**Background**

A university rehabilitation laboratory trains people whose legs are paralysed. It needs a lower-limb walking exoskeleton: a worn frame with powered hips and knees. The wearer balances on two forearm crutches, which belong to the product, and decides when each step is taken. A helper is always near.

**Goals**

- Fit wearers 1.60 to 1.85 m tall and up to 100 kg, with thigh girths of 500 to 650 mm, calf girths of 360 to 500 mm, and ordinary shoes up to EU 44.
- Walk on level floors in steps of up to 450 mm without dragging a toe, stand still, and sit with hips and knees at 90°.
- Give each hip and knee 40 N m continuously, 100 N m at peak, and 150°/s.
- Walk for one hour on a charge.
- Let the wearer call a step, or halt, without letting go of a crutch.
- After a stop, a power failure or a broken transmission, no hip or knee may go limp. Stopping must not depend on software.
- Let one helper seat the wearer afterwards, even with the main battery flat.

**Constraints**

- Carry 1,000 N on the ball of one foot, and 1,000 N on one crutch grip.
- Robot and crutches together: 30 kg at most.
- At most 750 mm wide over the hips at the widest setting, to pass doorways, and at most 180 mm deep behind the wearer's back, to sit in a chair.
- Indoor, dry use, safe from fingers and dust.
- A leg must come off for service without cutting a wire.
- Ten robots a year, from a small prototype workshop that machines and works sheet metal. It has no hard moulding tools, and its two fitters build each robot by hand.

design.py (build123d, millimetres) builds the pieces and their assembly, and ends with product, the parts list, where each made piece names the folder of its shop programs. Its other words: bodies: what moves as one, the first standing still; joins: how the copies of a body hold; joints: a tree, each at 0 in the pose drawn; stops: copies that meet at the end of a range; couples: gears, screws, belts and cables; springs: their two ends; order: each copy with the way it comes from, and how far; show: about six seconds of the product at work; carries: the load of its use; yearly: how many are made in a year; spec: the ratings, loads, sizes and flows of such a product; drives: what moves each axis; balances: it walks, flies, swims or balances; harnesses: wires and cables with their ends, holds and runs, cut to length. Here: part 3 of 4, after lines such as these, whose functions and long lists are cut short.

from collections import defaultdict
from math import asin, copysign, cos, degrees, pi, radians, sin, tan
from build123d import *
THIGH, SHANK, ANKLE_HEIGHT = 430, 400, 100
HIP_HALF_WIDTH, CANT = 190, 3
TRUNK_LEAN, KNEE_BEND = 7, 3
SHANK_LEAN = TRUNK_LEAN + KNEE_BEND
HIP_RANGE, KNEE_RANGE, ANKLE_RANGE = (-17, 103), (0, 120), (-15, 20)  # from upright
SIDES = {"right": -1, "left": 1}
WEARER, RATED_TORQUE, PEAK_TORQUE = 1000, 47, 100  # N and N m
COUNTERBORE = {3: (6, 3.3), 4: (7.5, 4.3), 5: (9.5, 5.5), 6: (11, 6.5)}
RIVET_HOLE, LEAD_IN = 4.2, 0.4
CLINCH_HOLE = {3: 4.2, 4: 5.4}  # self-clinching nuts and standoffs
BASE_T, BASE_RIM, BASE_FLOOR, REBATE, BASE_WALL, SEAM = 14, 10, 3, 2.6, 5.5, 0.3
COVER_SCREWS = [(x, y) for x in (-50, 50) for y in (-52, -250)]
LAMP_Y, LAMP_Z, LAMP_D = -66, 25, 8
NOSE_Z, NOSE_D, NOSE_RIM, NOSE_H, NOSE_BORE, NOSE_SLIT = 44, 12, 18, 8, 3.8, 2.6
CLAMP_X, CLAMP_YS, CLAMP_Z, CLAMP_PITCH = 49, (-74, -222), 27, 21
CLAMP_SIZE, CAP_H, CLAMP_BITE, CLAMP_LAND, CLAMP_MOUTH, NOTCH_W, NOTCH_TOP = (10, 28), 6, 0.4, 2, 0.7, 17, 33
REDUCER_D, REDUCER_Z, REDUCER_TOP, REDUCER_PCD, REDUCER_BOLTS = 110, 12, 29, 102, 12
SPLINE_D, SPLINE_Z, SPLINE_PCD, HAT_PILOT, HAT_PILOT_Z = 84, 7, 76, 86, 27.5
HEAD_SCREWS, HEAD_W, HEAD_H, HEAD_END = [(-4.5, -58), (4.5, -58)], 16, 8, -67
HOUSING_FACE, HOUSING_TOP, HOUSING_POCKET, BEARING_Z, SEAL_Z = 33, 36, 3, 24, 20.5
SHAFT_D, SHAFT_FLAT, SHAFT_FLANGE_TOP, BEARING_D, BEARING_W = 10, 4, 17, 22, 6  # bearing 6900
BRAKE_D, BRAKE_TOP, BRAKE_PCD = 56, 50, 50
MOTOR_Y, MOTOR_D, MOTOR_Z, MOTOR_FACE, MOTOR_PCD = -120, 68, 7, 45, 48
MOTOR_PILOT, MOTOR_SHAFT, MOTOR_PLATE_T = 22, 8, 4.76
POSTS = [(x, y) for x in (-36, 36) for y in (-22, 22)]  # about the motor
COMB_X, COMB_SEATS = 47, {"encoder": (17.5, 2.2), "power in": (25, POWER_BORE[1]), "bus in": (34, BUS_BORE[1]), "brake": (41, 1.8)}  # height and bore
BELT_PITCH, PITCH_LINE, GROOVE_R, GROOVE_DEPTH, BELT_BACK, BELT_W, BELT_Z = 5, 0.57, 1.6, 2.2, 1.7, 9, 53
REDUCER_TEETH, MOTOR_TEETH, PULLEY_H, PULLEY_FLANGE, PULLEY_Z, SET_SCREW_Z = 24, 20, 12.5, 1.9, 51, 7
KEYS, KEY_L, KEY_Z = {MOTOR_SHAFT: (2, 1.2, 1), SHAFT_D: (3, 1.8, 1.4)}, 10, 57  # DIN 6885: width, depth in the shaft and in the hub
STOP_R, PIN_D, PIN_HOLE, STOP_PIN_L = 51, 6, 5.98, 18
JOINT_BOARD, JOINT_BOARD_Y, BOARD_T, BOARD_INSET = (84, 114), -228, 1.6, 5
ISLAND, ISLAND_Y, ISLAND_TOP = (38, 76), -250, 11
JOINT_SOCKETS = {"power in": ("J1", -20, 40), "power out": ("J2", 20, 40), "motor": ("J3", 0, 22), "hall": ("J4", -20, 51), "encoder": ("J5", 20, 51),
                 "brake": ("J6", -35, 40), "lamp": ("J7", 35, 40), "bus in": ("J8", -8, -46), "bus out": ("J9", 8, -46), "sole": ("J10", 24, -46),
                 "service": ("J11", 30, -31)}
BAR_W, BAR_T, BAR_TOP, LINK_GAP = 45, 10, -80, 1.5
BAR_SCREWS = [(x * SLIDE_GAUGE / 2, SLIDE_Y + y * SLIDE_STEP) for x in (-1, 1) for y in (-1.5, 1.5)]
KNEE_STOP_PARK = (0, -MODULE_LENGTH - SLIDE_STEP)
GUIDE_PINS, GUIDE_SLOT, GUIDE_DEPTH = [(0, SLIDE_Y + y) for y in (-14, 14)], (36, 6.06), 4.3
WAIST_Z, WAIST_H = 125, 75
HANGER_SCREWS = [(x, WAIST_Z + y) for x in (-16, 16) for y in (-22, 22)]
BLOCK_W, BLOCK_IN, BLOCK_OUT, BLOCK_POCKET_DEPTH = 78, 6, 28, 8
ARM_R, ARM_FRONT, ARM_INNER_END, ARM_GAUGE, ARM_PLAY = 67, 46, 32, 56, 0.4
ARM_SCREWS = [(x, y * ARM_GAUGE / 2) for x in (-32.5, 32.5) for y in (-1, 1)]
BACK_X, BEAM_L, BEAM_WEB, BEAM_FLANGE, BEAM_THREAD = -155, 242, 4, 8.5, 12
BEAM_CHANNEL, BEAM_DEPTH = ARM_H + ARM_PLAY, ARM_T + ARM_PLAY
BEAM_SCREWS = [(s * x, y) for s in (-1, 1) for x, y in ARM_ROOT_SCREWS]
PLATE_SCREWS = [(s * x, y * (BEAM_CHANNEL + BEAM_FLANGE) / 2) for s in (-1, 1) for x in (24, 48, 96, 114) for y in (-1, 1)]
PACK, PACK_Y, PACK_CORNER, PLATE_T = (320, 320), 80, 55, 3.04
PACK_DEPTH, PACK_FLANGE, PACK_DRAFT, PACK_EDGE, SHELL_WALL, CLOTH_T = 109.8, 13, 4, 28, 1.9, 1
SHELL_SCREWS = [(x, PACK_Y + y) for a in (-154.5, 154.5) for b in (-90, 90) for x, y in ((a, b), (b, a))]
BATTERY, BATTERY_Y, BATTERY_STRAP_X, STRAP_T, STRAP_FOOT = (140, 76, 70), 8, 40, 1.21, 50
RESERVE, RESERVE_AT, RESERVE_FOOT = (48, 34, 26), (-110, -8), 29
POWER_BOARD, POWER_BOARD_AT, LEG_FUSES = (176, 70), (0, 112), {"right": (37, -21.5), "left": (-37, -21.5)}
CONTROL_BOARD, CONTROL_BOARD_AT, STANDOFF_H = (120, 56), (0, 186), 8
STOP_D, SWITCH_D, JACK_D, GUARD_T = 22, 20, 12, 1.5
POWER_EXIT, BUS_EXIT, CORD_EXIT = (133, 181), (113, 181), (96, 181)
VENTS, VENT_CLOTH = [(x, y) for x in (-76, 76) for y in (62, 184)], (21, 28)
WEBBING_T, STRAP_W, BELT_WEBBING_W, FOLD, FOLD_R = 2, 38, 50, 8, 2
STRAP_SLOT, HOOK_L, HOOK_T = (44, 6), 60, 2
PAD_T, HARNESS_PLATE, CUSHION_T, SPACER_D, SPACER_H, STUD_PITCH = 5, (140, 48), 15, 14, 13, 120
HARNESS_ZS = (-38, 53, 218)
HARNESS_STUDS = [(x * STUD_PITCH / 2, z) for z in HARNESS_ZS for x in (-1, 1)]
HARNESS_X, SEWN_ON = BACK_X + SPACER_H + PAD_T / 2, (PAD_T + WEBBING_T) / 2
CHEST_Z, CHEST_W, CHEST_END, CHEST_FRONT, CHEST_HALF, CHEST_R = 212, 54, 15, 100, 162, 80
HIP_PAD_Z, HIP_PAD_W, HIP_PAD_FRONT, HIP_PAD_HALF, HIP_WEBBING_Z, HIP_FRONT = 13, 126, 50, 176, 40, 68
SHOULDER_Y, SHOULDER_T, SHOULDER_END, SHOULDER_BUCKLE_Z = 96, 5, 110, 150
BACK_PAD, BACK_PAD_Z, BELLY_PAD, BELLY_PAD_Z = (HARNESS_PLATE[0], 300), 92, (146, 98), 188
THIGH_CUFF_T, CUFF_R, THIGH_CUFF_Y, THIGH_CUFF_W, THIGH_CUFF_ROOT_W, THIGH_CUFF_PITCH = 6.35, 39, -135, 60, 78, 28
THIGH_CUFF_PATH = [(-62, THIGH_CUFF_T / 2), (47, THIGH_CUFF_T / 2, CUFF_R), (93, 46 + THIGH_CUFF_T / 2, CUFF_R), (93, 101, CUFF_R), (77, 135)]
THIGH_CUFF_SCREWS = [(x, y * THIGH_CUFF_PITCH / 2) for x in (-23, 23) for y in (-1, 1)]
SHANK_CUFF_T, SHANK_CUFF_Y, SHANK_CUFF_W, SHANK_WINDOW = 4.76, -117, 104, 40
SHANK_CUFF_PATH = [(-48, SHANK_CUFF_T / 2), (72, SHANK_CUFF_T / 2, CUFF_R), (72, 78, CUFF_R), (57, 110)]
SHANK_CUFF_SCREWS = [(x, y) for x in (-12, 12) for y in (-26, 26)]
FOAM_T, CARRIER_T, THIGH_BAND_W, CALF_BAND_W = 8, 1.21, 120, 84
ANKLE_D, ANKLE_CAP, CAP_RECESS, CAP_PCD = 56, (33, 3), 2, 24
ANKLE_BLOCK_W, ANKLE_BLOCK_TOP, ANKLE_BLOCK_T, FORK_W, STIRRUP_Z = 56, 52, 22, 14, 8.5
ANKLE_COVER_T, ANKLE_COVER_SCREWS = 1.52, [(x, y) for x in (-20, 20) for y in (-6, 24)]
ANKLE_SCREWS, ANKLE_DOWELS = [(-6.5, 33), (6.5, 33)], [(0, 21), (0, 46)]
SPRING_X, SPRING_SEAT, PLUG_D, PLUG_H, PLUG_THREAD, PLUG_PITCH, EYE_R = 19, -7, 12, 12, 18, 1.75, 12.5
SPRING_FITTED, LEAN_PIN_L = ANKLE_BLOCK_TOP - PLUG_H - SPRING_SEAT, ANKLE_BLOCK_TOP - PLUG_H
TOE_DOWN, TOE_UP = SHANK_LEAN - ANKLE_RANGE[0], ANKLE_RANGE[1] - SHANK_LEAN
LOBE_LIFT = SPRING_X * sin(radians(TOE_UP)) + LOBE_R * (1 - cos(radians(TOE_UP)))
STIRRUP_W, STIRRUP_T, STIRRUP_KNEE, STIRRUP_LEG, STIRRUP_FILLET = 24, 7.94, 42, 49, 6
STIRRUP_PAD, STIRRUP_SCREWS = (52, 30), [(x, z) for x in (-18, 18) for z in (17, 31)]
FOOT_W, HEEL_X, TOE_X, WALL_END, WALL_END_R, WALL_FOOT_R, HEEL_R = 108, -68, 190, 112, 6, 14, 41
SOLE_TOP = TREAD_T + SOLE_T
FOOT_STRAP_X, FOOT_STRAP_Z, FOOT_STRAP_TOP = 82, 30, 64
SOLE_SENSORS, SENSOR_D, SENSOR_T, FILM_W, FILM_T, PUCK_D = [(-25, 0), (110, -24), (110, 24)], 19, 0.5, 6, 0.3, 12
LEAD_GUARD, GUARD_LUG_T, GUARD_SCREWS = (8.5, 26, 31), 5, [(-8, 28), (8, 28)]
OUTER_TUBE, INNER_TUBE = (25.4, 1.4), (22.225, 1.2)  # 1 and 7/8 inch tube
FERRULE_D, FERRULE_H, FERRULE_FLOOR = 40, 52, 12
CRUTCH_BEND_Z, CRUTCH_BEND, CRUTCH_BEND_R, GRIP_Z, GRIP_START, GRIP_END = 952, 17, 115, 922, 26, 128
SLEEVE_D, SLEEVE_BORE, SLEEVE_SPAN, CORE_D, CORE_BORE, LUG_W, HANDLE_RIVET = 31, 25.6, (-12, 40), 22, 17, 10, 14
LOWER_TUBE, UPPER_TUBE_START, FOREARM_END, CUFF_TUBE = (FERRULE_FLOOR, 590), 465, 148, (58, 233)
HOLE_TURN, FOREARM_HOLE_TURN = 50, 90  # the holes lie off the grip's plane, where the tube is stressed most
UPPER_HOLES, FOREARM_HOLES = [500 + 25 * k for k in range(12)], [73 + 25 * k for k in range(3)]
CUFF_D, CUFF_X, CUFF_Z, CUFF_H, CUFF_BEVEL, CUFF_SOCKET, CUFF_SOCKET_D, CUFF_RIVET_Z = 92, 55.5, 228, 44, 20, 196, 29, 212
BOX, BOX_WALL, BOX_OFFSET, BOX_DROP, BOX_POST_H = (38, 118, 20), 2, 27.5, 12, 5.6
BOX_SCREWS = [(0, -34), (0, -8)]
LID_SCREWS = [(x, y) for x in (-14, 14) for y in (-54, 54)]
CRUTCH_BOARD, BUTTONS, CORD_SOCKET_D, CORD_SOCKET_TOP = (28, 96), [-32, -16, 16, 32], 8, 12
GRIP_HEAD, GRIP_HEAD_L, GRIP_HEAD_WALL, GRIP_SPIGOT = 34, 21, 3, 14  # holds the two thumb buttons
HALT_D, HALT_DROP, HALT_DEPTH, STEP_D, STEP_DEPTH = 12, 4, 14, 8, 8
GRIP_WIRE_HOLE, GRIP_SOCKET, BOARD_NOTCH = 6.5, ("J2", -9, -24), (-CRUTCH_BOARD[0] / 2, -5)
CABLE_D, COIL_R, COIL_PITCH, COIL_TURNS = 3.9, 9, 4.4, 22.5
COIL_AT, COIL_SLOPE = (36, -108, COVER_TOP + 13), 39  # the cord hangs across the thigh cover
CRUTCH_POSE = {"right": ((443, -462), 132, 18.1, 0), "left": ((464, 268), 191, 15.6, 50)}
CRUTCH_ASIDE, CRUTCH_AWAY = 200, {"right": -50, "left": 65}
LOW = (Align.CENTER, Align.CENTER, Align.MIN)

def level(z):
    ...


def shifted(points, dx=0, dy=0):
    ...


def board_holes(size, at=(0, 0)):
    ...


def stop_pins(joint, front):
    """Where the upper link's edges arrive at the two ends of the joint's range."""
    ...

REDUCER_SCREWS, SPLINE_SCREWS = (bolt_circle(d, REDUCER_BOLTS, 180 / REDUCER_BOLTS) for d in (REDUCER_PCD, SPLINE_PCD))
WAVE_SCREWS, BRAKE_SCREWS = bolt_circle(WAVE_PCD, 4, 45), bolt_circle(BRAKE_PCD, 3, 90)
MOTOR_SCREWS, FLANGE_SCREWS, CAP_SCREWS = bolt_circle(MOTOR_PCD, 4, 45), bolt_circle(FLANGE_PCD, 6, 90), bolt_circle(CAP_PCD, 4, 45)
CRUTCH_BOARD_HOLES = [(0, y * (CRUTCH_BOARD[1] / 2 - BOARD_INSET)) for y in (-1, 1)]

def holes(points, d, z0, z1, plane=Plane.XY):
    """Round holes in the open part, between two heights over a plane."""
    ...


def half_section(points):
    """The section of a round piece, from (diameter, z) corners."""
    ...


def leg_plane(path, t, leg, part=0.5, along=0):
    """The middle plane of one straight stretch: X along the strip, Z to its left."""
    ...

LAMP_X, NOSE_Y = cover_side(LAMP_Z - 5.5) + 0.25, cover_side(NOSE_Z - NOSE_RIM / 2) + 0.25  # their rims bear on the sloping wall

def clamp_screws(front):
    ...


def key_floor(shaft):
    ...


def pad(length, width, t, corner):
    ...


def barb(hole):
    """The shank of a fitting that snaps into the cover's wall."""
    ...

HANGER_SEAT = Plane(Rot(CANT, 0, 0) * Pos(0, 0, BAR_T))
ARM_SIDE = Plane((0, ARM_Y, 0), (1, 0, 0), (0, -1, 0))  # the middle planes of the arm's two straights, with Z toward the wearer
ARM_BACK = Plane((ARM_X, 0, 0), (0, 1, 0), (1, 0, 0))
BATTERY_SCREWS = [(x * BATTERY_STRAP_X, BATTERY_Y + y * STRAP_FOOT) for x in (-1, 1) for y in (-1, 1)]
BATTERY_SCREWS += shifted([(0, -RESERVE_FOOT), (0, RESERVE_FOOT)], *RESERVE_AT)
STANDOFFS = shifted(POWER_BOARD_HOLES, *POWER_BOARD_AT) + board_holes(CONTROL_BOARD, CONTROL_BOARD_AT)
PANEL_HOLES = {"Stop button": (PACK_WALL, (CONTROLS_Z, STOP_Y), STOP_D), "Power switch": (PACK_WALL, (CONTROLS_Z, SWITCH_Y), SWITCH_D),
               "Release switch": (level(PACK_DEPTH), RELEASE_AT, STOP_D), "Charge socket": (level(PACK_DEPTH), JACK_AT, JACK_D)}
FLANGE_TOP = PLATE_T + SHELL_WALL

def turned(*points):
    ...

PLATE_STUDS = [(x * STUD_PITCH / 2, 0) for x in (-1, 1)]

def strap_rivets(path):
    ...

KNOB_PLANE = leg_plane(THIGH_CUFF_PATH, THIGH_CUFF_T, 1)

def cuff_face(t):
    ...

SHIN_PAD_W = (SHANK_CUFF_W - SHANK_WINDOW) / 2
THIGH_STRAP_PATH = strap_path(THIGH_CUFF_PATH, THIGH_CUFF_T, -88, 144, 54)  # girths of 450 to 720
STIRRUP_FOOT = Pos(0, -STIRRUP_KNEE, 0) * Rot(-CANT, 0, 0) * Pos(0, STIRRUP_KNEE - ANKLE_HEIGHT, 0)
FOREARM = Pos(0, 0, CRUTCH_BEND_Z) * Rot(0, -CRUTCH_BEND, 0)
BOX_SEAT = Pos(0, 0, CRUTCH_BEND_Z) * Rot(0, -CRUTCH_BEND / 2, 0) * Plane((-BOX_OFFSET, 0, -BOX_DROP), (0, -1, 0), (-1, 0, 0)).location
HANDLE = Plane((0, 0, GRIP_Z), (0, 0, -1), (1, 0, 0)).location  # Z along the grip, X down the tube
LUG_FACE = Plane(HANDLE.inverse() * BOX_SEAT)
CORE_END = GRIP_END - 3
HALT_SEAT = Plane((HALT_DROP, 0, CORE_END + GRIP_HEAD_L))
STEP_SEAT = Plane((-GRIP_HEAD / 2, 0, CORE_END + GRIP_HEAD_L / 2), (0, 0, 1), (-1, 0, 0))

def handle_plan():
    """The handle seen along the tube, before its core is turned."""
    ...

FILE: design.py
def handle_side():
    """The same from the side: sleeve, gusset, core, and the sloping seat of the button box."""
    (top, bottom), seat = SLEEVE_SPAN, LUG_FACE.origin
    rear = lambda x: seat.Z + (x - seat.X) * tan(radians(CRUTCH_BEND / 2))
    with BuildSketch(Plane.XZ) as side:
        Polygon((top, rear(top)), (bottom, rear(bottom)), (bottom, SLEEVE_D / 2), (-top, GRIP_START + 8), (-top, GRIP_END - 2), (top, GRIP_END - 2), align=None)
        fillet([v for v in side.vertices() if v.Y == GRIP_START + 8], 10)
    return side.sketch


def handle_blank():
    with BuildPart() as blank:
        extrude(handle_side(), SLEEVE_D, both=True)
        extrude(handle_plan(), 2 * SLEEVE_SPAN[1], both=True, mode=Mode.INTERSECT)
    return blank.part


CORE_OUTSIDE = [(CORE_D - 1.6, CORE_END), (CORE_D, CORE_END - 0.8), (CORE_D, GRIP_START)]


def make_crutch_handle():
    """Sleeve and grip core are one piece of metal: 1000 N in the middle of the grip gives 77 MPa at its root."""
    with BuildPart() as handle:
        add(handle_blank())
        revolve(half_section([(0, GRIP_END), (0, CORE_END), *CORE_OUTSIDE, (2 * SLEEVE_D, GRIP_START), (2 * SLEEVE_D, GRIP_END)]), Axis.Z, mode=Mode.SUBTRACT)
        revolve(half_section([(0, GRIP_START + 5), (CORE_BORE, GRIP_START + 10.1), (CORE_BORE, GRIP_END), (0, GRIP_END)]), Axis.Z, mode=Mode.SUBTRACT)
        holes([(0, 0)], SLEEVE_BORE, *SLEEVE_SPAN, Plane.YZ)
        holes([(HANDLE_RIVET, 0)], RIVET_HOLE, -SLEEVE_D, SLEEVE_D, Plane.XZ)
        holes([(0, 0)], GRIP_WIRE_HOLE, -GRIP_END, GRIP_END)
        holes(BOX_SCREWS, 3, -SLEEVE_D / 2, 0, LUG_FACE)
    return handle.part


def make_grip_head():
    """Plugs the grip's free end, where the thumb lies: the step key is on its top, the halt button on its end."""
    inside = GRIP_HEAD - 2 * GRIP_HEAD_WALL
    with BuildPart() as head:
        with BuildSketch(level(CORE_END)):
            RectangleRounded(GRIP_HEAD, GRIP_HEAD, 11)
        extrude(amount=GRIP_HEAD_L)
        fillet(head.edges().group_by(Axis.Z)[-1], 3)
        with BuildSketch(level(CORE_END + 2)):
            RectangleRounded(inside, inside, 8)
        extrude(amount=GRIP_HEAD_L - GRIP_HEAD_WALL - 2, mode=Mode.SUBTRACT)
        tip = CORE_END - GRIP_SPIGOT
        revolve(half_section([(0, tip), (CORE_BORE - 1.2, tip), (CORE_BORE - 0.2, tip + 0.5), (CORE_BORE - 0.2, CORE_END), (0, CORE_END)]), Axis.Z)
        holes([(0, 0)], CORE_BORE - 4, tip, CORE_END + 2)
        for seat, d in ((HALT_SEAT, HALT_D), (STEP_SEAT, STEP_D)):
            holes([(0, 0)], d, -GRIP_HEAD_WALL, 0, seat)
    return head.part


def thumb_button(hole, depth, height):
    return turned((0, -depth), (hole - 0.5, -depth), *barb(hole), (hole + 3, 0), (hole + 2, 1.5), (hole - 2, 1.5), (hole - 3, height), (0, height))


def make_forearm_cuff():
    top = CUFF_Z + CUFF_H
    with BuildPart() as cuff:
        with BuildSketch(level(CUFF_Z)), Locations((CUFF_X, 0)):
            Circle(CUFF_D / 2)
            Circle(CUFF_D / 2 - 4, mode=Mode.SUBTRACT)
            Rectangle(CUFF_D, 36, align=(Align.MIN, Align.CENTER), mode=Mode.SUBTRACT)
        extrude(amount=CUFF_H)
        with Locations((CUFF_X, 0)):  # bevelled rim
            add(turned((CUFF_D - 4, top), (CUFF_D + 1, top), (CUFF_D + 1, top - CUFF_BEVEL)), mode=Mode.SUBTRACT)
        with BuildSketch(Plane.XZ):  # the wings narrow toward the opening
            Polygon((30, CUFF_Z), (CUFF_X + CUFF_D / 2, CUFF_Z), (CUFF_X + CUFF_D / 2, CUFF_Z + 18), align=None)
        extrude(amount=CUFF_D, both=True, mode=Mode.SUBTRACT)
        revolve(half_section([(0, CUFF_SOCKET), (CUFF_SOCKET_D, CUFF_SOCKET), (CUFF_SOCKET_D, CUFF_Z + 18), (21, CUFF_Z + 24), (0, CUFF_Z + 24)]), Axis.Z)
        with BuildSketch(Plane.XZ):  # spine, ending in the hanging lug
            Polygon((-6, CUFF_Z + 8), (12, CUFF_Z + 8), (12, top + 16), (7, top + 16), (5, top - 6), (-6, CUFF_Z + 22), align=None)
        extrude(amount=10, both=True)
        fillet(cuff.edges().filter_by(Axis.X).group_by(Axis.Z)[-1], 6)
        holes([(0, 0)], INNER_TUBE[0] + 0.2, CUFF_SOCKET, CUFF_TUBE[1])
        holes([(0, CUFF_RIVET_Z)], RIVET_HOLE, -CUFF_SOCKET_D, CUFF_SOCKET_D, Plane.YZ)
        holes([(0, CUFF_Z + CUFF_H + 8)], 8, 0, 12, Plane.YZ)
        holes([(y, CUFF_Z + 12) for y in (-22, 22)], 5, 0, CUFF_X / 2, Plane.YZ)
    return cuff.part


def make_button_box():
    with BuildPart() as box:
        add(pad(*BOX, 6))
        with BuildSketch(level(BOX_WALL)):
            RectangleRounded(BOX[0] - 2 * BOX_WALL, BOX[1] - 2 * BOX_WALL, 4)
            with Locations(*LID_SCREWS):
                Circle(4, mode=Mode.SUBTRACT)
        extrude(amount=BOX[2], mode=Mode.SUBTRACT)
        with BuildSketch(), Locations(*CRUTCH_BOARD_HOLES):
            Circle(3.5)
        extrude(amount=BOX_POST_H + BOX_WALL)
        holes(CRUTCH_BOARD_HOLES, 2.3, 0, BOX[2])
        holes(LID_SCREWS, 2.3, BOX[2] - 9, BOX[2])
        holes(BOX_SCREWS, 3.2, 0, BOX_WALL)
        holes([(0, 0)], GRIP_WIRE_HOLE, -GRIP_END, 0, Plane(BOX_SEAT.inverse() * HANDLE))
    return box.part


def make_box_lid():
    with BuildPart() as lid:
        add(pad(*BOX[:2], PLATE_T, 6))
        fillet(lid.edges().group_by(Axis.Z)[-1], 1.2)
        holes(LID_SCREWS, 3.2, 0, PLATE_T)
        holes([(0, y) for y in BUTTONS], 4.8, 0, PLATE_T)
        with Locations(*[(0, y, 1.2) for y in BUTTONS]):  # each stem stands 1 mm out of a finger dish
            Cone(4.5, 7, PLATE_T - 1.2, align=LOW, mode=Mode.SUBTRACT)
        holes([(0, 0)], CORD_SOCKET_D + 0.3, 0, PLATE_T)
    return lid.part


def make_cord_socket():  # M8 A-coded, IEC 61076-2-104; it stands on the board, and its nut holds it to the lid
    foot = BOX_WALL + BOX_POST_H + BOARD_T - BOX[2]
    return turned((0, foot), (8, foot), (8, -4), (12, -4), (12, 0), (CORD_SOCKET_D, 0), (CORD_SOCKET_D, CORD_SOCKET_TOP), (6.2, CORD_SOCKET_TOP),
                  (6.2, CORD_SOCKET_TOP - 7), (0, CORD_SOCKET_TOP - 7))


def make_coiled_cord():
    """The coiled stretch, which gives the crutch its reach; its two straight tails are wiring."""
    with BuildPart() as coil:
        with BuildLine():
            helix = Helix(COIL_PITCH, COIL_PITCH * COIL_TURNS, COIL_R)
        with BuildSketch(Plane(helix @ 0, z_dir=helix % 0)):
            Circle(CABLE_D / 2)
        sweep(is_frenet=True)
    return coil.part


def make_ferrule():  # 22 mm crutch socket
    return turned((0, 0), (FERRULE_D - 4, 0), (FERRULE_D, 3), (FERRULE_D, 14), (35, 17), (30, FERRULE_H), (INNER_TUBE[0] - 0.3, FERRULE_H),
                  (INNER_TUBE[0] - 0.3, FERRULE_FLOOR), (0, FERRULE_FLOOR))


def make_grip():  # 22 mm handlebar grip
    return turned((21.7, 27), (40, 27), (40, 31), (32, 34), (35, 75), (32, CORE_END - 5), (34, CORE_END), (21.7, CORE_END))


# ======== Standard parts

def with_socket(body, key, top, depth):
    with BuildPart() as screw:
        add(body)
        with BuildSketch(level(top)):
            RegularPolygon(key / 2, 6, major_radius=False)
        extrude(amount=-depth, mode=Mode.SUBTRACT)
    return screw.part


def shank(d, length):
    return [(0, -length), (0.8 * d, -length), (d, 0.1 * d - length)]


def cap_screw(d, length):
    head, key = {3: (5.5, 2.5), 4: (7, 3), 5: (8.5, 4), 6: (10, 5)}[d]
    return with_socket(turned(*shank(d, length), (d, 0), (head, 0), (head, 0.9 * d), (0.9 * head, d), (0, d)), key, d, 0.55 * d)


def button_screw(d, length):
    head, key = {3: (5.7, 2), 4: (7.6, 2.5), 5: (9.5, 3), 6: (10.5, 4)}[d]
    return with_socket(turned(*shank(d, length), (d, 0), (head, 0), (head, 0.08 * d), (0.9 * head, 0.22 * d), (0.46 * head, 0.55 * d), (0, 0.55 * d)), key, 0.55 * d, 0.35 * d)


def sunk_screw(d, length):
    return with_socket(turned(*shank(d, length), (d, -0.62 * d), (2.24 * d, 0), (0, 0)), {3: 2, 5: 3, 6: 4}[d], 0, 0.44 * d)


def set_screw(d, length):
    return with_socket(turned(*shank(d, length), (d, 0), (0, 0)), d / 2, 0, 0.39 * length)


def tapping_screw(length):
    return turned((0, -length), (0.6, -length), (2.9, 2.3 - length), (2.9, 0), (5.5, 0), (5.5, 1.4), (3.6, 2.4), (2.4, 2.4), (0, 1.1))


def hex_nut(d, flats, height):
    with BuildPart() as nut:
        with BuildSketch():
            RegularPolygon(flats / 2, 6, major_radius=False)
            Circle(d / 2, mode=Mode.SUBTRACT)
        extrude(amount=height)
    return nut.part


def clinch_nut(d, body, height):
    return turned((d, -0.9), (CLINCH_HOLE[d], -0.9), (CLINCH_HOLE[d], 0), (body, 0), (body, height), (d, height))


def clinch_stud(d, length):
    return turned((0, 0), (d, 0), (d, length - 0.12 * d), (0.76 * d, length), (0, length))


def dowel(length, d=PIN_D):
    return turned((0, 0), (d - 1.2, 0), (d, 0.6), (d, length - 0.6), (d - 1.2, length), (0, length))


def rivet(grip):
    head = [(7, 0), (5.5, 1.3), (3, 2.1), (0, 2.4)]
    return turned(*[(d, -grip - z) for d, z in head[::-1]], (4, -grip), (4, 0), *head)


# ======== Where each copy goes, and in what order

# Every screw in a metal thread goes in with medium thread locker (plastic-safe at the covers), which also seals those that open into a reducer's grease.

PLACES, BODIES = defaultdict(list), {"pelvis": []}
JOINS, JOINTS, COUPLES, DRIVES, STOPS, SPRINGS = [], [], [], [], [], []
FLIP = Rot(180, 0, 0)


def point(frame, *at):
    return [round(v, 4) for v in (frame * Pos(*at)).position]


def way(frame, *along):
    return [round(v, 7) for v in (frame * Pos(*along)).position - frame.position]


def facing(at, z_dir, x_dir=None):
    return Plane(origin=at, x_dir=x_dir, z_dir=z_dir).location


def spots(frame, points, z, turn=Location()):
    return [frame * Pos(x, y, z) * turn for x, y in points]


def place(name, body, *places):
    """Adds copies of a piece to a body, and gives their names."""
    names = [f"{name}-{len(PLACES[name]) + k + 1}" for k in range(len(places))]
    PLACES[name] += places
    BODIES.setdefault(body, []).extend(names)
    return names


def join(how, first, others):
    JOINS.extend([other, first[0], how] for other in others)


class Bench:
    """The steps of one sub-assembly."""

    def __init__(self, name, body):
        self.name, self.body, self.steps = name, body, []

    def step(self, names, frame, come=(0, 0, 1), travel=80):
        self.steps.append({"put": names, "from": way(frame, *come), "travel": travel} if self.steps else {"put": names})
        return names

    def put(self, name, *places, body=None, come=(0, 0, 1), travel=80):
        return self.step(place(name, body or self.body, *places), places[0], come, travel)

    def lay(self, name, at, how):
        self.steps.append({"put": place(name, self.body, at), "in_place": how})
        return self.steps[-1]["put"]

    def take(self, group, frame, come=(0, 0, 1), travel=100):
        self.steps.append({"group": group.name, "steps": group.steps})
        self.step(["@" + group.name], frame, come, travel)


def leg_frames(pelvis, side):
    """Hip block, hanger, hip module, knee module, ankle, stirrup and foot of one leg."""
    front = -side
    block = pelvis * facing((0, side * HIP_HALF_WIDTH, 0), (0, side, 0), (front, 0, 0))
    hanger = block * HANGER_SEAT.location
    hip = hanger * Pos(0, 0, LINK_GAP)
    knee = hip * Pos(0, -THIGH, LINK_GAP) * Rot(0, 0, -front * KNEE_BEND)
    ankle = knee * Pos(0, -SHANK, 0)
    stirrup = ankle * Pos(0, 0, STIRRUP_Z) * Rot(0, 0, front * SHANK_LEAN)
    foot = stirrup * STIRRUP_FOOT * facing((0, 0, -(STIRRUP_T + FOOT_W) / 2), (0, 1, 0), (front, 0, 0))
    return block, hanger, hip, knee, ankle, stirrup, foot


FOOT_FROM_HIP = leg_frames(Rot(0, TRUNK_LEAN, 0), 1)[-1].position

PELVIS = Pos(-FOOT_FROM_HIP.X, 0, -FOOT_FROM_HIP.Z) * Rot(0, TRUNK_LEAN, 0)
PACK_FRAME = PELVIS * facing((BACK_X, 0, 0), (-1, 0, 0), (0, -1, 0))
BACK_FRAME = PELVIS * facing((BACK_X, 0, 0), (1, 0, 0), (0, 1, 0))


def drive_module(hand, joint, frame, upper, lower):
    """Motor, belt, brake, strain wave gear, encoder and board on one base plate, which rides on the lower link."""
    name, front = f"{hand} {joint}", -SIDES[hand]
    shaft_body, rotor_body, motor = f"{name} input", f"{name} rotor", frame * Pos(0, MOTOR_Y, 0)
    output = frame * Rot(0, 0, front * KNEE_BEND if joint == "knee" else 0)

    gear = Bench(f"{name} gear", upper)
    hat, _, wave = gear.step(place("Flexspline", lower, frame) + place("Circular spline", upper, output) + place("Wave generator", shaft_body, frame), frame)
    gear.put("Hub seal", frame * Pos(0, 0, SPLINE_Z + 0.38), come=(0, 0, -1))
    hub = Bench(f"{name} hub", upper)
    join("glue", hub.put("Output hub", output), hub.put("Encoder ring", frame))
    gear.take(hub, frame, (0, 0, -1))
    gear.put("Cap screw M4x12", *spots(output, SPLINE_SCREWS, COUNTERBORE[4][1] - LINK_GAP, FLIP))
    shaft = gear.put("Input shaft", frame, body=shaft_body)
    gear.put("Button screw M3x8", *spots(frame, WAVE_SCREWS, SHAFT_FLANGE_TOP), body=shaft_body)

    lid = Bench(f"{name} housing", lower)
    housing = lid.put("Input housing", frame)
    join("press", housing, lid.put("Shaft seal", frame * Pos(0, 0, SEAL_Z)))
    for k in range(2):
        seat = frame * Pos(0, 0, BEARING_Z + k * BEARING_W)
        outer, inner = lid.step(place("Bearing outer ring", lower, seat) + place("Bearing inner ring", shaft_body, seat), frame)
        join("glue", housing, [outer])  # medium retaining compound, which a puller parts
        join("glue", shaft, [inner])

    drive = Bench(f"{name} motor", lower)
    stator, rotor = drive.step(place("Motor stator", lower, motor) + place("Motor rotor", rotor_body, motor), frame)
    drive.put("Motor plate", motor * Pos(0, 0, MOTOR_FACE))
    drive.put("Button screw M4x10", *spots(motor, MOTOR_SCREWS, MOTOR_FACE + MOTOR_PLATE_T))
    pulley_top = 2 * BELT_Z + BELT_W - PULLEY_Z  # the two flanges guide opposite edges of the belt
    key_back = lambda d: key_floor(d) + KEYS[d][0]
    drive.put("Motor key", motor, body=rotor_body, come=(1, 0, 0))
    small = drive.put("Motor pulley", motor * Pos(0, 0, pulley_top) * FLIP, body=rotor_body, come=(0, 0, -1))
    join("glue", [rotor], small)
    drive.put("Set screw M3x6", motor * facing((key_back(MOTOR_SHAFT) + 6, 0, pulley_top - SET_SCREW_Z), (1, 0, 0)), body=rotor_body)

    bench = Bench(name, lower)
    base = bench.put("Base plate", frame)
    pins = bench.put("Stop pin", *spots(frame, stop_pins(joint, front), -7), come=(0, 0, -1))
    join("press", base, pins + bench.put("Guide pin", *spots(frame, GUIDE_PINS, -4), come=(0, 0, -1)))
    head = bench.put("Encoder head", frame)
    bench.put("Button screw M3x10", *spots(frame, HEAD_SCREWS, BASE_FLOOR + HEAD_H))
    bench.take(gear, frame)
    bench.put("Hat seal", frame * Pos(0, 0, REDUCER_TOP - 0.57))
    bench.take(lid, frame)
    bench.put("Cap screw M4x30", *spots(frame, REDUCER_SCREWS, HOUSING_FACE))
    brake, _ = bench.step(place("Brake magnet", lower, frame) + place("Brake disc", shaft_body, frame), frame)
    bench.put("Button screw M3x20", *spots(frame, BRAKE_SCREWS, BRAKE_TOP))
    bench.put("Input key", frame, body=shaft_body, come=(1, 0, 0))
    large = bench.put("Reducer pulley", frame * Pos(0, 0, PULLEY_Z), body=shaft_body)
    join("glue", shaft, large)
    bench.put("Set screw M3x6", frame * facing((key_back(SHAFT_D) + 6, 0, PULLEY_Z + SET_SCREW_Z), (1, 0, 0)), body=shaft_body)
    bench.put("Motor post", *spots(motor, POSTS, BASE_T))
    combs = bench.put("Cable comb", motor * Rot(0, 0, 180), motor)
    bench.take(drive, frame)
    bench.lay("Belt", frame, "wound")  # looped over the pulleys with the motor slid up
    bench.put("Cap screw M5x45", *spots(motor, POSTS, MOTOR_FACE + MOTOR_PLATE_T))
    join("glue", base, bench.put("Thermal pad", frame * Pos(0, JOINT_BOARD_Y, ISLAND_TOP)))
    node = bench.put("Joint board", frame * Pos(0, JOINT_BOARD_Y, BASE_T))
    bench.put("Button screw M3x8", *spots(frame, board_holes(JOINT_BOARD, (0, JOINT_BOARD_Y)), BASE_T + BOARD_T))

    axis = way(frame, 0, 0, front if joint == "hip" else -front)
    span = list(HIP_RANGE) if joint == "hip" else [a - KNEE_BEND for a in KNEE_RANGE]
    JOINTS.extend([{"name": name, "type": "hinge", "on": upper, "moves": lower, "at": point(frame, 0, 0, REDUCER_Z), "axis": axis, "range": span},
                   {"name": shaft_body, "type": "hinge", "on": lower, "moves": shaft_body, "at": point(frame, 0, 0, BEARING_Z), "axis": axis},
                   {"name": rotor_body, "type": "hinge", "on": lower, "moves": rotor_body, "at": point(motor, 0, 0, MOTOR_FACE), "axis": axis}])
    # With the flexspline as the frame, a 100:1 gear turns its input 101 times for one turn of the circular spline.
    COUPLES.extend([{"follows": shaft_body, "drive": name, "ratio": -101, "between": [wave, hat], "unit": True},
                    {"follows": rotor_body, "drive": shaft_body, "between": small + large, "belt": f"Belt-{len(PLACES['Belt'])}"}])
    # 0.54 N m at 10 A and 3700 rpm through 121:1 at 72 %; the driver's limit of 22 A gives 103 N m.
    DRIVES.append({"joint": name, "by": [stator, rotor], "rated": RATED_TORQUE, "peak": PEAK_TORQUE, "speed": 183, "brake": True})
    return bench, {"name": name, "frame": frame, "front": front, "body": lower, "board": node[0], "motor": stator, "brake": brake, "head": head[0],
                   "pins": pins, "combs": combs}


def close_module(line, hand, unit):
    """Cable clamps and cover, once the cables are in."""
    frame, front, body = unit["frame"], unit["front"], unit["body"]
    clamps = spots(frame, [(-front * CLAMP_X, y) for y in CLAMP_YS], CLAMP_Z)
    unit["saddles"] = line.put("Clamp saddle", *clamps, body=body)
    unit["caps"] = line.put("Clamp cap", *clamps, body=body)
    line.put("Cap screw M3x25", *spots(frame, clamp_screws(front), CLAMP_Z + CAP_H), body=body)
    bench = Bench(unit["name"] + " cover", body)
    cover = bench.put(f"{hand.capitalize()} cover", frame)
    for x, y in COVER_SCREWS:
        seat = frame * Pos(x, y, BASE_T) * Rot(0, 0, 0 if x > 0 else 180)
        boss = bench.put("Cover boss", seat, come=(0, 0, -1))
        join("glue", cover, boss)
        join("press", boss, bench.put("Insert M3", seat * FLIP))  # knurled, and melted in
    lamp = bench.put("Lamp", frame * facing((front * LAMP_X, LAMP_Y, LAMP_Z), (front, 0, 0)))
    join("snap", cover, lamp)
    line.take(bench, frame)
    line.put("Cap screw M3x16", *spots(frame, COVER_SCREWS, COUNTERBORE[3][1], FLIP), body=body, travel=40)
    at_hip = unit["name"].endswith("hip")
    nose = line.put("Cable nose" if at_hip else "Blanking plug", frame * facing((0, NOSE_Y, NOSE_Z), (0, 1, 0), (0, 0, 1)), body=body, travel=20)
    join("snap", cover, nose)
    unit.update(lamp=lamp[0], nose=nose[0], shell=cover[0], cover="@" + bench.name)


def cuff(line, hand, limb, frame):
    front, thigh = -SIDES[hand], limb == "thigh"
    path, y, screws = (THIGH_CUFF_PATH, THIGH_CUFF_Y, THIGH_CUFF_SCREWS) if thigh else (SHANK_CUFF_PATH, SHANK_CUFF_Y, SHANK_CUFF_SCREWS)
    soft, t, shim = ("Thigh", THIGH_CUFF_T, 0) if thigh else ("Calf", SHANK_CUFF_T, PLATE_T)
    seat = frame * facing((0, y, -BAR_T - shim), (0, front, 0), (front, 0, 0))
    face, bench = seat * cuff_face(t).location, Bench(f"{hand} {limb} cuff", f"{hand} {limb}")
    hook = bench.put(f"{limb.capitalize()} cuff", seat)
    if thigh:
        knob, lining = seat * KNOB_PLANE.location, Bench(f"{hand} thigh pad", bench.body)
        carrier = lining.put("Pad carrier", seat)
        join("press", carrier, lining.put("Clinch stud M5", knob * Pos(0, 0, t / 2 + CARRIER_T) * FLIP, come=(0, 0, -1), travel=25))
        join("glue", carrier, lining.step(place("Thigh pad", bench.body, seat), knob, travel=25))
        bench.take(lining, knob, travel=25)
        bench.put("Pad knob", knob * Pos(0, 0, -t / 2) * FLIP)
    else:
        join("glue", hook, bench.put("Shin pad", *[seat * Pos(0, 0, k * (SHANK_WINDOW + SHIN_PAD_W) / 2) for k in (-1, 1)], come=(-1, 0, 0), travel=130))
        line.put("Cuff shim", frame * Pos(0, y, -BAR_T) * FLIP, body=bench.body, travel=25)
    strap = bench.lay(f"{soft} strap", seat, "threaded")
    tip = seat * leg_plane(THIGH_STRAP_PATH, WEBBING_T, 0, 0, HOOK_L / 2).location * Pos(0, 0, -WEBBING_T / 2 - HOOK_T)
    join("sew", strap, bench.put("Hook tape", tip, come=(0, 1, 0)) if thigh else bench.put("Long hook tape", seat))
    join("glue", strap, bench.put(f"{soft} band", seat, travel=130))
    bench.put("Large washer M4", *spots(face, strap_rivets(path), WEBBING_T), travel=25)
    join("stake", hook, bench.put("Long strap rivet" if thigh else "Strap rivet", *spots(face, strap_rivets(path), WEBBING_T + 1), travel=25))
    line.take(bench, frame, (0, 0, -1), 25)
    line.put("Sunk screw M5x16", *spots(face, screws, 0), body=bench.body, travel=25)
    return {"hook": hook[0], "seat": seat, "front": leg_plane(path, t, -2).origin}


def lower_leg(hand, knee, ankle, stirrup, foot):
    """Shank bar, ankle and sensing foot."""
    front, shank_body, foot_body = -SIDES[hand], f"{hand} shank", f"{hand} foot"
    shoe = Bench(foot_body, foot_body)
    sole = shoe.put("Sole plate", foot)
    film = shoe.lay("Sole sensor", foot * Pos(0, 0, SOLE_TOP), "threaded")  # the film is curled to pass the slot
    join("glue", film, shoe.put("Sensor puck", *spots(foot, SOLE_SENSORS, SOLE_TOP + SENSOR_T)))
    join("glue", sole, film + shoe.put("Insole", foot * Pos(0, 0, SOLE_TOP)) + shoe.put("Tread", foot, come=(0, 0, -1)))
    guard = shoe.put("Lead guard", foot, come=(-1, 0, 0))
    shoe.put("Button screw M3x8", *spots(foot * Plane.YZ.location, GUARD_SCREWS, HEEL_X - GUARD_LUG_T, FLIP))
    post = shoe.put(f"{hand.capitalize()} stirrup", stirrup)
    shoe.put("Sunk screw M5x16", *spots(stirrup * STIRRUP_FOOT, STIRRUP_SCREWS, STIRRUP_T / 2))
    join("press", post, shoe.put("Ankle pin", ankle, come=(0, 0, -1), travel=30))
    shoe.put("Ankle shim", ankle * Pos(0, 0, STIRRUP_Z + STIRRUP_T / 2))
    strap = shoe.lay("Foot strap", foot * facing((FOOT_STRAP_X, 0, 0), (-front, 0, 0), (0, -front, 0)), "threaded")
    join("tie", sole, strap)  # wound round the bar over each slot: one lap is box-stitched to itself, the other closes on the hook tape
    join("sew", strap, shoe.put("Hook tape", foot * Pos(FOOT_STRAP_X, 0, FOOT_STRAP_TOP + WEBBING_T / 2) * Rot(0, 0, 90), come=(0, -1, 0)))

    bench = Bench(f"{hand} lower leg", shank_body)
    bar = bench.put("Shank bar", knee)
    join("press", bar, bench.put("Ankle dowel", *spots(ankle, ANKLE_DOWELS, -STOP_PIN_L / 2)) + bench.put("Ankle bush", ankle))
    bench.put("Ankle cap", ankle * Pos(0, 0, CAP_RECESS - BAR_T) * FLIP)
    bench.put("Sunk screw M3x10", *spots(ankle, CAP_SCREWS, CAP_RECESS - BAR_T - ANKLE_CAP[1], FLIP))
    bench.take(shoe, ankle, travel=140)
    cheek = Bench(f"{hand} ankle block", shank_body)
    block = cheek.put("Ankle block", ankle)
    join("press", block, cheek.put("Ankle bush", ankle * Pos(0, 0, FORK_W) * FLIP))
    cheek.put("Ankle cover", ankle * Pos(0, 0, ANKLE_BLOCK_T))
    cheek.put("Button screw M3x8", *spots(ankle, ANKLE_COVER_SCREWS, ANKLE_BLOCK_T + ANKLE_COVER_T))
    bench.take(cheek, ankle)
    bench.put("Cap screw M5x16", *spots(ankle, ANKLE_SCREWS, COUNTERBORE[5][1] - BAR_T, FLIP))
    name, setting, channel = f"{hand} ankle", f"{hand} lean stop", lambda side, y: ankle * facing((side * SPRING_X, y, STIRRUP_Z), (0, 1, 0))
    seat = channel(-front, SPRING_SEAT)
    spring = bench.put("Ankle spring", seat, travel=60)
    bench.put("Set screw M12x12", channel(-front, ANKLE_BLOCK_TOP), travel=20)
    pin = bench.put("Lean stop pin", channel(front, 0), body=setting, travel=60)
    bench.put("Set screw M12x12", channel(front, ANKLE_BLOCK_TOP), body=setting, travel=20)
    backed_out = round(360 * LOBE_LIFT / PLUG_PITCH)
    JOINTS.extend([{"name": setting, "type": "screw", "on": shank_body, "moves": setting, "at": point(channel(front, ANKLE_BLOCK_TOP), 0, 0, 0),
                    "axis": way(ankle, 0, 1, 0), "pitch": PLUG_PITCH, "range": [0, backed_out]},
                   {"name": name, "type": "hinge", "on": shank_body, "moves": foot_body, "at": point(stirrup, 0, 0, 0), "axis": way(ankle, 0, 0, front),
                    "range": [-TOE_DOWN, TOE_UP], "after": {f"{hand} knee": 70, setting: backed_out}}])
    STOPS.extend([{"joint": name, "at": -TOE_DOWN, "between": post + block}, {"joint": name, "at": TOE_UP, "between": post + pin}])
    SPRINGS.append({"copy": spring[0], "from": [foot_body, point(seat, 0, 0, 0)], "to": [shank_body, point(seat, 0, 0, SPRING_FITTED)]})
    return bench, {"frame": foot, "bar": bar[0], "sole": sole[0], "film": film[0], "guard": guard[0]}


def leg(hand):
    """One leg, from the hanger down, with its covers still off."""
    _, hanger, hip, knee, ankle, stirrup, foot = leg_frames(PELVIS, SIDES[hand])
    thigh_body, shank_body, head_seat = f"{hand} thigh", f"{hand} shank", COUNTERBORE[6][1] - BAR_T
    hip_bench, hip_unit = drive_module(hand, "hip", hip, "pelvis", thigh_body)
    knee_bench, knee_unit = drive_module(hand, "knee", knee, thigh_body, shank_body)
    shank_bench, foot_unit = lower_leg(hand, knee, ankle, stirrup, foot)
    bench = Bench(f"{hand} leg", thigh_body)
    top = bench.put("Hip hanger", hanger, body="pelvis")
    bench.take(hip_bench, hip)
    bench.put("Cap screw M6x12", *spots(hanger, FLANGE_SCREWS, head_seat, FLIP), body="pelvis")
    bar = bench.put("Thigh bar", hip, come=(0, 0, -1))
    bench.put("Button screw M6x20", *spots(hip, BAR_SCREWS, -BAR_T, FLIP))
    bench.put("Knee stop screw", hip * Pos(*KNEE_STOP_PARK))
    bench.take(knee_bench, knee)
    bench.put("Cap screw M6x12", *spots(hip, shifted(FLANGE_SCREWS, dy=-THIGH), head_seat, FLIP))
    bench.take(shank_bench, knee, (0, 0, -1))
    bench.put("Button screw M6x20", *spots(knee, BAR_SCREWS, -BAR_T, FLIP), body=shank_body)
    STOPS.extend({"joint": hip_unit["name"], "at": at, "between": [pin] + top} for at, pin in zip(HIP_RANGE, hip_unit["pins"]))
    STOPS.extend({"joint": knee_unit["name"], "at": at - KNEE_BEND, "between": [pin] + bar} for at, pin in zip(KNEE_RANGE[::-1], knee_unit["pins"]))
    return bench, {"hanger": hanger, "hip": hip_unit, "knee": knee_unit, "foot": foot_unit}


def pelvis_frame(line):
    beam = BACK_FRAME * Pos(0, WAIST_Z, 0)
    plate = line.put("Back plate", PACK_FRAME)
    join("press", plate, line.put("Standoff", *spots(PACK_FRAME, STANDOFFS, 0), come=(0, 0, -1)))
    for name, points in (("Clinch nut M3", SHELL_SCREWS), ("Clinch nut M4", BATTERY_SCREWS)):
        join("press", plate, line.put(name, *spots(PACK_FRAME, points, 0, FLIP)))
    join("glue", plate, line.put("Vent cloth", *spots(PACK_FRAME, VENTS, PLATE_T)))
    line.put("Pelvis beam", beam)
    line.put("Button screw M5x12", *spots(PACK_FRAME, shifted(PLATE_SCREWS, dy=WAIST_Z), PLATE_T))
    for hand, turn in zip(SIDES, (FLIP, Location())):
        seat, arm = PELVIS * Pos(0, 0, WAIST_Z) * turn, Bench(f"{hand} waist arm", "pelvis")
        tube = arm.put("Waist arm", seat)
        join("glue", tube, arm.put("Front arm plug", seat * ARM_SIDE.location * Pos(ARM_FRONT, 0, 0) * Rot(0, 0, 180), come=(-1, 0, 0), travel=100))
        join("glue", tube, arm.put("Rear arm plug", seat * ARM_BACK.location * Pos(ARM_INNER_END, 0, 0), come=(-1, 0, 0)))
        line.take(arm, seat, (0, 1, 0), 140)
    line.put("Washer M6", *spots(beam, BEAM_SCREWS, BEAM_DEPTH + BEAM_WEB))
    line.put("Button screw M6x20", *spots(beam, BEAM_SCREWS, BEAM_DEPTH + BEAM_WEB + 1.6))
    for side in SIDES.values():
        block = leg_frames(PELVIS, side)[0]
        line.put("Hip block", block, come=(0, 0, -1))
        line.put("Button screw M6x35", *spots(block, shifted(ARM_SCREWS, dy=WAIST_Z), BLOCK_IN, FLIP))
    line.put("Battery", PACK_FRAME * Pos(0, BATTERY_Y, PLATE_T))
    line.put("Battery strap", *[PACK_FRAME * facing((k * BATTERY_STRAP_X, BATTERY_Y, PLATE_T), (1, 0, 0), (0, 1, 0)) for k in (-1, 1)], come=(0, 1, 0))
    join("glue", plate, line.put("Reserve battery", PACK_FRAME * Pos(*RESERVE_AT, PLATE_T)))  # on double-sided tape, against sliding
    line.put("Reserve strap", PACK_FRAME * facing((*RESERVE_AT, PLATE_T), (1, 0, 0), (0, 1, 0)), come=(0, 1, 0))
    line.put("Button screw M4x6", *spots(PACK_FRAME, BATTERY_SCREWS, PLATE_T + STRAP_T))
    line.put("Power board", PACK_FRAME * Pos(*POWER_BOARD_AT, STANDOFF_H))
    line.put("Controller board", PACK_FRAME * Pos(*CONTROL_BOARD_AT, STANDOFF_H))
    line.put("Button screw M3x8", *spots(PACK_FRAME, STANDOFFS, STANDOFF_H + BOARD_T))


def pack_bushes(line):
    """Once the cables are through."""
    exits = (("power", "Large cable bush", POWER_EXIT), ("bus", "Small cable bush", BUS_EXIT), ("cord", "Small cable bush", CORD_EXIT))
    return {hand: {use: line.put(name, PACK_FRAME * Pos(-side * x, y, 0), come=(0, 0, -1), travel=20)[0] for use, name, (x, y) in exits}
            for hand, side in SIDES.items()}


def panel_seat(name, height):
    face, at, _ = PANEL_HOLES[name]
    return PACK_FRAME * face.location * Pos(*at, height)


def close_pack(line):
    bench, cover = Bench("pack lid", "pelvis"), Bench("pack cover", "pelvis")
    gusset, panel = cover.put("Pack gusset", PACK_FRAME), cover.put("Pack cloth", PACK_FRAME)
    join("sew", gusset, panel)
    join("glue", bench.put("Pack shell", PACK_FRAME), gusset + panel)
    bench.take(cover, PACK_FRAME, travel=120)
    bench.put("Stop guard", panel_seat("Stop button", CLOTH_T))
    for name in PANEL_HOLES:
        bench.put(name, panel_seat(name, CLOTH_T + GUARD_T * (name == "Stop button")))
        bench.put(name + " nut", panel_seat(name, -SHELL_WALL) * FLIP, travel=110)
    line.take(bench, PACK_FRAME, travel=120)
    line.put("Washer M3", *spots(PACK_FRAME, SHELL_SCREWS, FLANGE_TOP + CLOTH_T), travel=120)
    line.put("Button screw M3x8", *spots(PACK_FRAME, SHELL_SCREWS, FLANGE_TOP + CLOTH_T + 0.5), travel=120)


def body_harness(line):
    """Hip belt, chest belt and shoulder straps, each with a buckle that is let out or drawn tight by its tails."""
    ahead = lambda x, z: PELVIS * facing((x, 0, z), (1, 0, 0), (0, 1, 0))
    bench, chest, pads, ends = Bench("harness", "pelvis"), Bench("chest belt", "pelvis"), {}, {}
    for belt, name, pad_z, x, z in ((bench, "Hip", HIP_PAD_Z, HIP_FRONT, HIP_WEBBING_Z), (chest, "Chest", CHEST_Z, CHEST_FRONT, CHEST_Z)):
        buckle = belt.put("Belt buckle", ahead(x + FOLD / 2, z))
        ends[name] = [belt.lay(f"{name} webbing", PELVIS * Pos(0, 0, z) * turn, "threaded")[0] for turn in (FLIP, Location())]
        pads[name] = belt.put(f"{name} belt", PELVIS * Pos(0, 0, pad_z), come=(-1, 0, 0), travel=220)
        join("clamp", buckle, ends[name])
        join("sew", pads[name], ends[name])
    belly = chest.put("Belly pad", ahead(CHEST_FRONT - WEBBING_T / 2 - PAD_T, BELLY_PAD_Z), come=(0, 0, -1), travel=40)
    join("sew", ends["Chest"][:1], belly)  # to one side only, so that the belt opens
    for hand, side in SIDES.items():
        hang, strap = PELVIS * facing((0, side * SHOULDER_Y, 0), (0, -1, 0), (1, 0, 0)), Bench(f"{hand} shoulder strap", "pelvis")
        buckle = strap.put("Belt buckle", hang * facing((0, SHOULDER_BUCKLE_Z, 0), (1, 0, 0), (0, 1, 0)))
        loop, lower = strap.lay("Shoulder loop", hang, "threaded"), strap.lay("Shoulder webbing", hang, "threaded")
        join("clamp", buckle, loop + lower)
        join("sew", strap.put("Shoulder strap", hang), pads["Chest"] + loop)
        join("sew", pads["Hip"], lower)
        bench.take(strap, PELVIS, travel=150)
    bench.take(chest, PELVIS, travel=150)

    back, plate_x = Bench("back support", "pelvis"), HARNESS_X + PAD_T / 2
    cloth = back.put("Back pad", ahead(plate_x + PLATE_T + CUSHION_T, BACK_PAD_Z))
    for k, z in enumerate(HARNESS_ZS, 1):
        seat, studded = ahead(plate_x, z), Bench(f"harness plate {k}", "pelvis")
        plate = studded.put("Harness plate", seat)
        join("press", plate, studded.put("Clinch stud M4", *spots(seat, PLATE_STUDS, PLATE_T, FLIP), come=(0, 0, -1)))
        join("glue", studded.put("Back cushion", seat * Pos(0, 0, PLATE_T)), plate + cloth)
        back.take(studded, seat, (0, 0, -1))
    bench.take(back, BACK_FRAME, travel=40)
    bench.put("Harness spacer", *spots(BACK_FRAME, HARNESS_STUDS, 0), come=(0, 0, -1))
    line.take(bench, BACK_FRAME, travel=260)
    line.put("Lock nut M4", *spots(PACK_FRAME, HARNESS_STUDS, PLATE_T))


def crutch(line, hand):
    (x, y), heading, lean, spin = CRUTCH_POSE[hand]
    frame = Pos(x, y, (FERRULE_D / 2 - 2) * sin(radians(lean))) * Rot(0, 0, heading) * Rot(0, lean, 0) * Rot(0, 0, spin)
    forearm, seat, name = frame * FOREARM, frame * BOX_SEAT, f"{hand} crutch"
    foot, top, bench = Bench(name + " foot", name), Bench(name + " top", name), Bench(name, name)
    join("press", foot.put("Lower tube", frame), foot.put("Ferrule", frame, come=(0, 0, -1)))
    foot.put("Spring button", frame * Pos(0, 0, UPPER_HOLES[0]) * Rot(0, 0, HOLE_TURN), travel=100)
    top.put("Cuff tube", forearm)
    top.put("Spring button", forearm * Pos(0, 0, FOREARM_HOLES[1]) * Rot(0, 0, FOREARM_HOLE_TURN) * FLIP)
    top.put("Forearm cuff", forearm)
    top.put("Cuff rivet", forearm * facing((-CUFF_SOCKET_D / 2, 0, CUFF_RIVET_Z), (-1, 0, 0)))
    tube = bench.put("Upper tube", frame)
    handle = bench.put("Crutch handle", frame * HANDLE, come=(1, 0, 0), travel=500)
    join("glue", tube, handle)
    bench.put("Handle rivet", frame * facing((0, SLEEVE_D / 2, GRIP_Z - HANDLE_RIVET), (0, 1, 0)))
    grip = bench.put("Grip", frame * HANDLE, travel=120)
    join("press", handle, grip)
    head = bench.put("Grip head", frame * HANDLE)
    join("glue", handle, head)
    for collar in (frame * Pos(0, 0, UPPER_TUBE_START), forearm * Pos(0, 0, FOREARM_END) * FLIP):
        join("glue", tube, bench.put("Tube collar", collar, come=(0, 0, -1)))
    bench.take(foot, frame, (0, 0, -1), 160)
    bench.take(top, forearm, travel=130)
    bench.put("Button box", seat)
    bench.put("Button screw M3x8", *spots(seat, BOX_SCREWS, BOX_WALL))
    keys = Bench(name + " board", name)
    laminate, socket = keys.put("Crutch board", seat * Pos(0, 0, BOX_WALL + BOX_POST_H)), keys.put("Cord socket", seat * Pos(0, 0, BOX[2]))
    join("solder", laminate, socket)
    bench.take(keys, seat)
    halt, step = bench.put("Halt button", frame * HANDLE * HALT_SEAT.location), bench.put("Step key", frame * HANDLE * STEP_SEAT.location)
    join("snap", head, halt + step)  # once their wires are soldered on
    bench.put("Tapping screw short", *spots(seat, CRUTCH_BOARD_HOLES, BOX_WALL + BOX_POST_H + BOARD_T))
    bench.put("Box lid", seat * Pos(0, 0, BOX[2]))
    bench.put("Cord socket nut", seat * Pos(0, 0, BOX[2] + PLATE_T))
    bench.put("Tapping screw long", *spots(seat, LID_SCREWS, BOX[2] + PLATE_T))
    front, (x, y, z) = -SIDES[hand], COIL_AT
    hang = LEGS[hand]["hip"]["frame"] * facing((front * x, y, z), (-front * cos(radians(COIL_SLOPE)), -sin(radians(COIL_SLOPE)), 0), (0, 0, -front))
    hang *= Rot(0, 0, -15 * front)
    coil = line.put("Coiled cord", hang, come=(-front, 0, 0))
    JOINTS.append({"name": name, "type": "slide", "on": "pelvis", "moves": name, "at": point(frame, 0, 0, CRUTCH_BEND_Z),
                   "axis": way(Rot(0, 0, CRUTCH_AWAY[hand]), 1, 0, 0), "range": [0, CRUTCH_ASIDE], "loose": True})
    return {"bench": bench, "frame": frame, "seat": seat, "grip": grip[0], "socket": socket[0], "coil": coil[0], "hang": hang,
            "board": laminate[0], "keys": keys, "halt": halt[0], "step": step[0]}


LINE = Bench("robot", "pelvis")
pelvis_frame(LINE)
LEGS = {}
for hand in SIDES:
    leg_bench, LEGS[hand] = leg(hand)
    LINE.take(leg_bench, LEGS[hand]["hanger"], (0, -1, 0))
    LINE.put("Cap screw M6x12", *spots(LEGS[hand]["hanger"], HANGER_SCREWS, COUNTERBORE[6][1] - BAR_T, FLIP))
for hand in SIDES:
    for joint, limb in (("hip", "thigh"), ("knee", "shank")):
        close_module(LINE, hand, LEGS[hand][joint])
        LEGS[hand][limb] = cuff(LINE, hand, limb, LEGS[hand][joint]["frame"])
CRUTCHES = {hand: crutch(LINE, hand) for hand in SIDES}
BUSHES = pack_bushes(LINE)
body_harness(LINE)
for stick in CRUTCHES.values():
    LINE.take(stick["bench"], Location(), (1, 0, 0), 300)
close_pack(LINE)

# ======== Wiring
#
# Rails
#   BAT     battery, through its XT90                                   25.2 V (29.4 V full), 40 A, 88 A for seconds
#   VM      a 25 A fuse and a 30 A relay for each leg, hip to knee      25.2 V, 20 A, 44 A for seconds
#   KEY     2 A fuse, release switch at off, power switch; for logic    25.2 V, 1.5 A
#   ENABLE  from KEY, through a high-side switch and the stop button    25.2 V, 1.2 A
#   RESERVE from BAT or the reserve battery, each by 2 A fuse and diode 25.2 V, 1.2 A; 15 minutes on the reserve alone
#   FREE    from RESERVE, through the release switch at on              25.2 V, 1.2 A
#   VB      from ENABLE or FREE, through a fuse on each joint board     25.2 V, 0.3 A
#   +12V    converter on each joint board, for the gate drivers         12 V, 0.5 A
#   +5V     converter on the power board and each joint board           5 V, 0.5 A
#   +3V3    regulator on the controller and each joint board            3.3 V, 0.2 A
# What reaches what
#   motor, 10 A, 22 A peak   bridge Q1 to Q6, joint board J3   "motor"
#   Hall sensors, encoder    timer inputs, joint board J4      "hall"
#   absolute encoder         SPI, joint board J5               "encoder"
#   brake, 0.3 A             switches Q7, Q9, joint board J6   "brake"
#   lamp                     switch Q8, joint board J7         "lamp"
#   three sole sensors       analogue inputs, knee board J10   "sole"
#   step key, halt button    crutch board J2                   "grip"
#   crutch board             controller J4 and J5              "cord"
#   stop button              power board J5                    "stop"
#   release switch           power board J8                    "release"
# Stopping takes no software
#   One contact of the stop button drops both relays; the other opens ENABLE, which is the brakes' only supply in use and has no
#   capacitor. The brakes set in about 20 ms, and the gate drivers go off some 20 ms after them, so no joint is ever limp.
#   The halt button under either thumb opens a closed loop, as a broken core or a pulled plug does. That clears a latch, which
#   does the same as the stop button until the power is switched off and on.
# Sitting the wearer down takes the helper's key
#   The release switch stays where it is turned. It cuts KEY and frees all four brakes, whatever else is off or flat. The dropped
#   relays then put 0.15 ohm across each leg's rail, so the motors brake as generators: 50 N m bends a knee by 36 degrees a second.

HARNESSES = []
COLOURS = "red black yellow green blue white orange violet".split()
BUS_CABLE, CORD_CABLE, SOLE_CABLE = "4x0.14 twisted-pair robot cable", "4x0.14 flex cable", "4x0.14 robot cable"
MOTOR_AMPS, BRAKE_AMPS = 10, 0.3
LEG_AMPS, KEY_AMPS = 2 * MOTOR_AMPS, 4 * BRAKE_AMPS + 0.3


def on_board(board_copy, sockets, name, **more):
    return {"board": board_copy, "ref": sockets[name][0], **more}


def on_unit(copy, by, frame, at, out, **more):
    return {"on": copy, "by": by, "at": point(frame, *at), "out": way(frame, *out), **more}


def held(frame, at, along, **how):
    return {**how, "at": point(frame, *at), "along": way(frame, *along)}


def led(frame, *points, front=1):
    """Points that a run is led through; front mirrors them for the other leg."""
    return [point(frame, front * x, y, z) for x, y, z in points]


def wires(nets, size, amps, colours=COLOURS):
    return [[net, f"a.{k}", f"b.{k}", f"{size} {colour}", amps] for k, (net, colour) in enumerate(zip(nets.split(), colours), 1)]


def cable(kind, nets, brakes=0):
    amps = lambda net: brakes * BRAKE_AMPS if net.startswith(("ENABLE", "FREE")) else 0.05
    cores = [[net, str(k), str(k), colour, amps(net)] for k, (net, colour) in enumerate(zip(nets.split(), ("white", "brown", "green", "yellow")), 1)]
    return [{"kind": kind, "d": CABLE_D, "from": "a", "to": "b", "cores": cores}]


def harness(name, after, a, run, b, cover=None, **conductors):
    """One run from end a to end b. run: free lengths, points and holds in turn."""
    holds, via = {}, []
    for item in run:
        if isinstance(item, dict):
            holds[f"hold {len(holds) + 1}"] = item
        via.append(f"hold {len(holds)}" if isinstance(item, dict) else item)
    words = {"via": ["a", *via, "b"], **({"cover": cover} if cover else {})}
    HARNESSES.append({"name": name, "after": after, "ends": {"a": a, "b": b}, "holds": holds, "runs": [words], **conductors})


def in_comb(unit, side, seat):
    """Through both fins of a cable comb."""
    lower, upper = (held(unit["frame"], (side * COMB_X, MOTOR_Y + y, COMB_SEATS[seat][0]), (0, -1, 0), by=unit["combs"][side > 0]) for _, y in POSTS[:2])
    return [upper, POSTS[1][1] - POSTS[0][1], lower]

def in_clamp(unit, lower, bore):
    front, cap = unit["front"], unit["caps"][lower]
    return held(unit["frame"], (-front * CLAMP_X, CLAMP_YS[lower] + bore[0], CLAMP_Z), (-front if lower else front, 0, 0), by=cap, after=cap)


def pack_exit(hand, use, at):
    return held(PACK_FRAME, (-SIDES[hand] * at[0], at[1], 0), (0, 0, -1), by=BUSHES[hand][use], after=BUSHES[hand][use])


def over(socket, z, dx=0, dy=0):
    _, x, y = JOINT_SOCKETS[socket]
    return x + dx, JOINT_BOARD_Y + y + dy, z
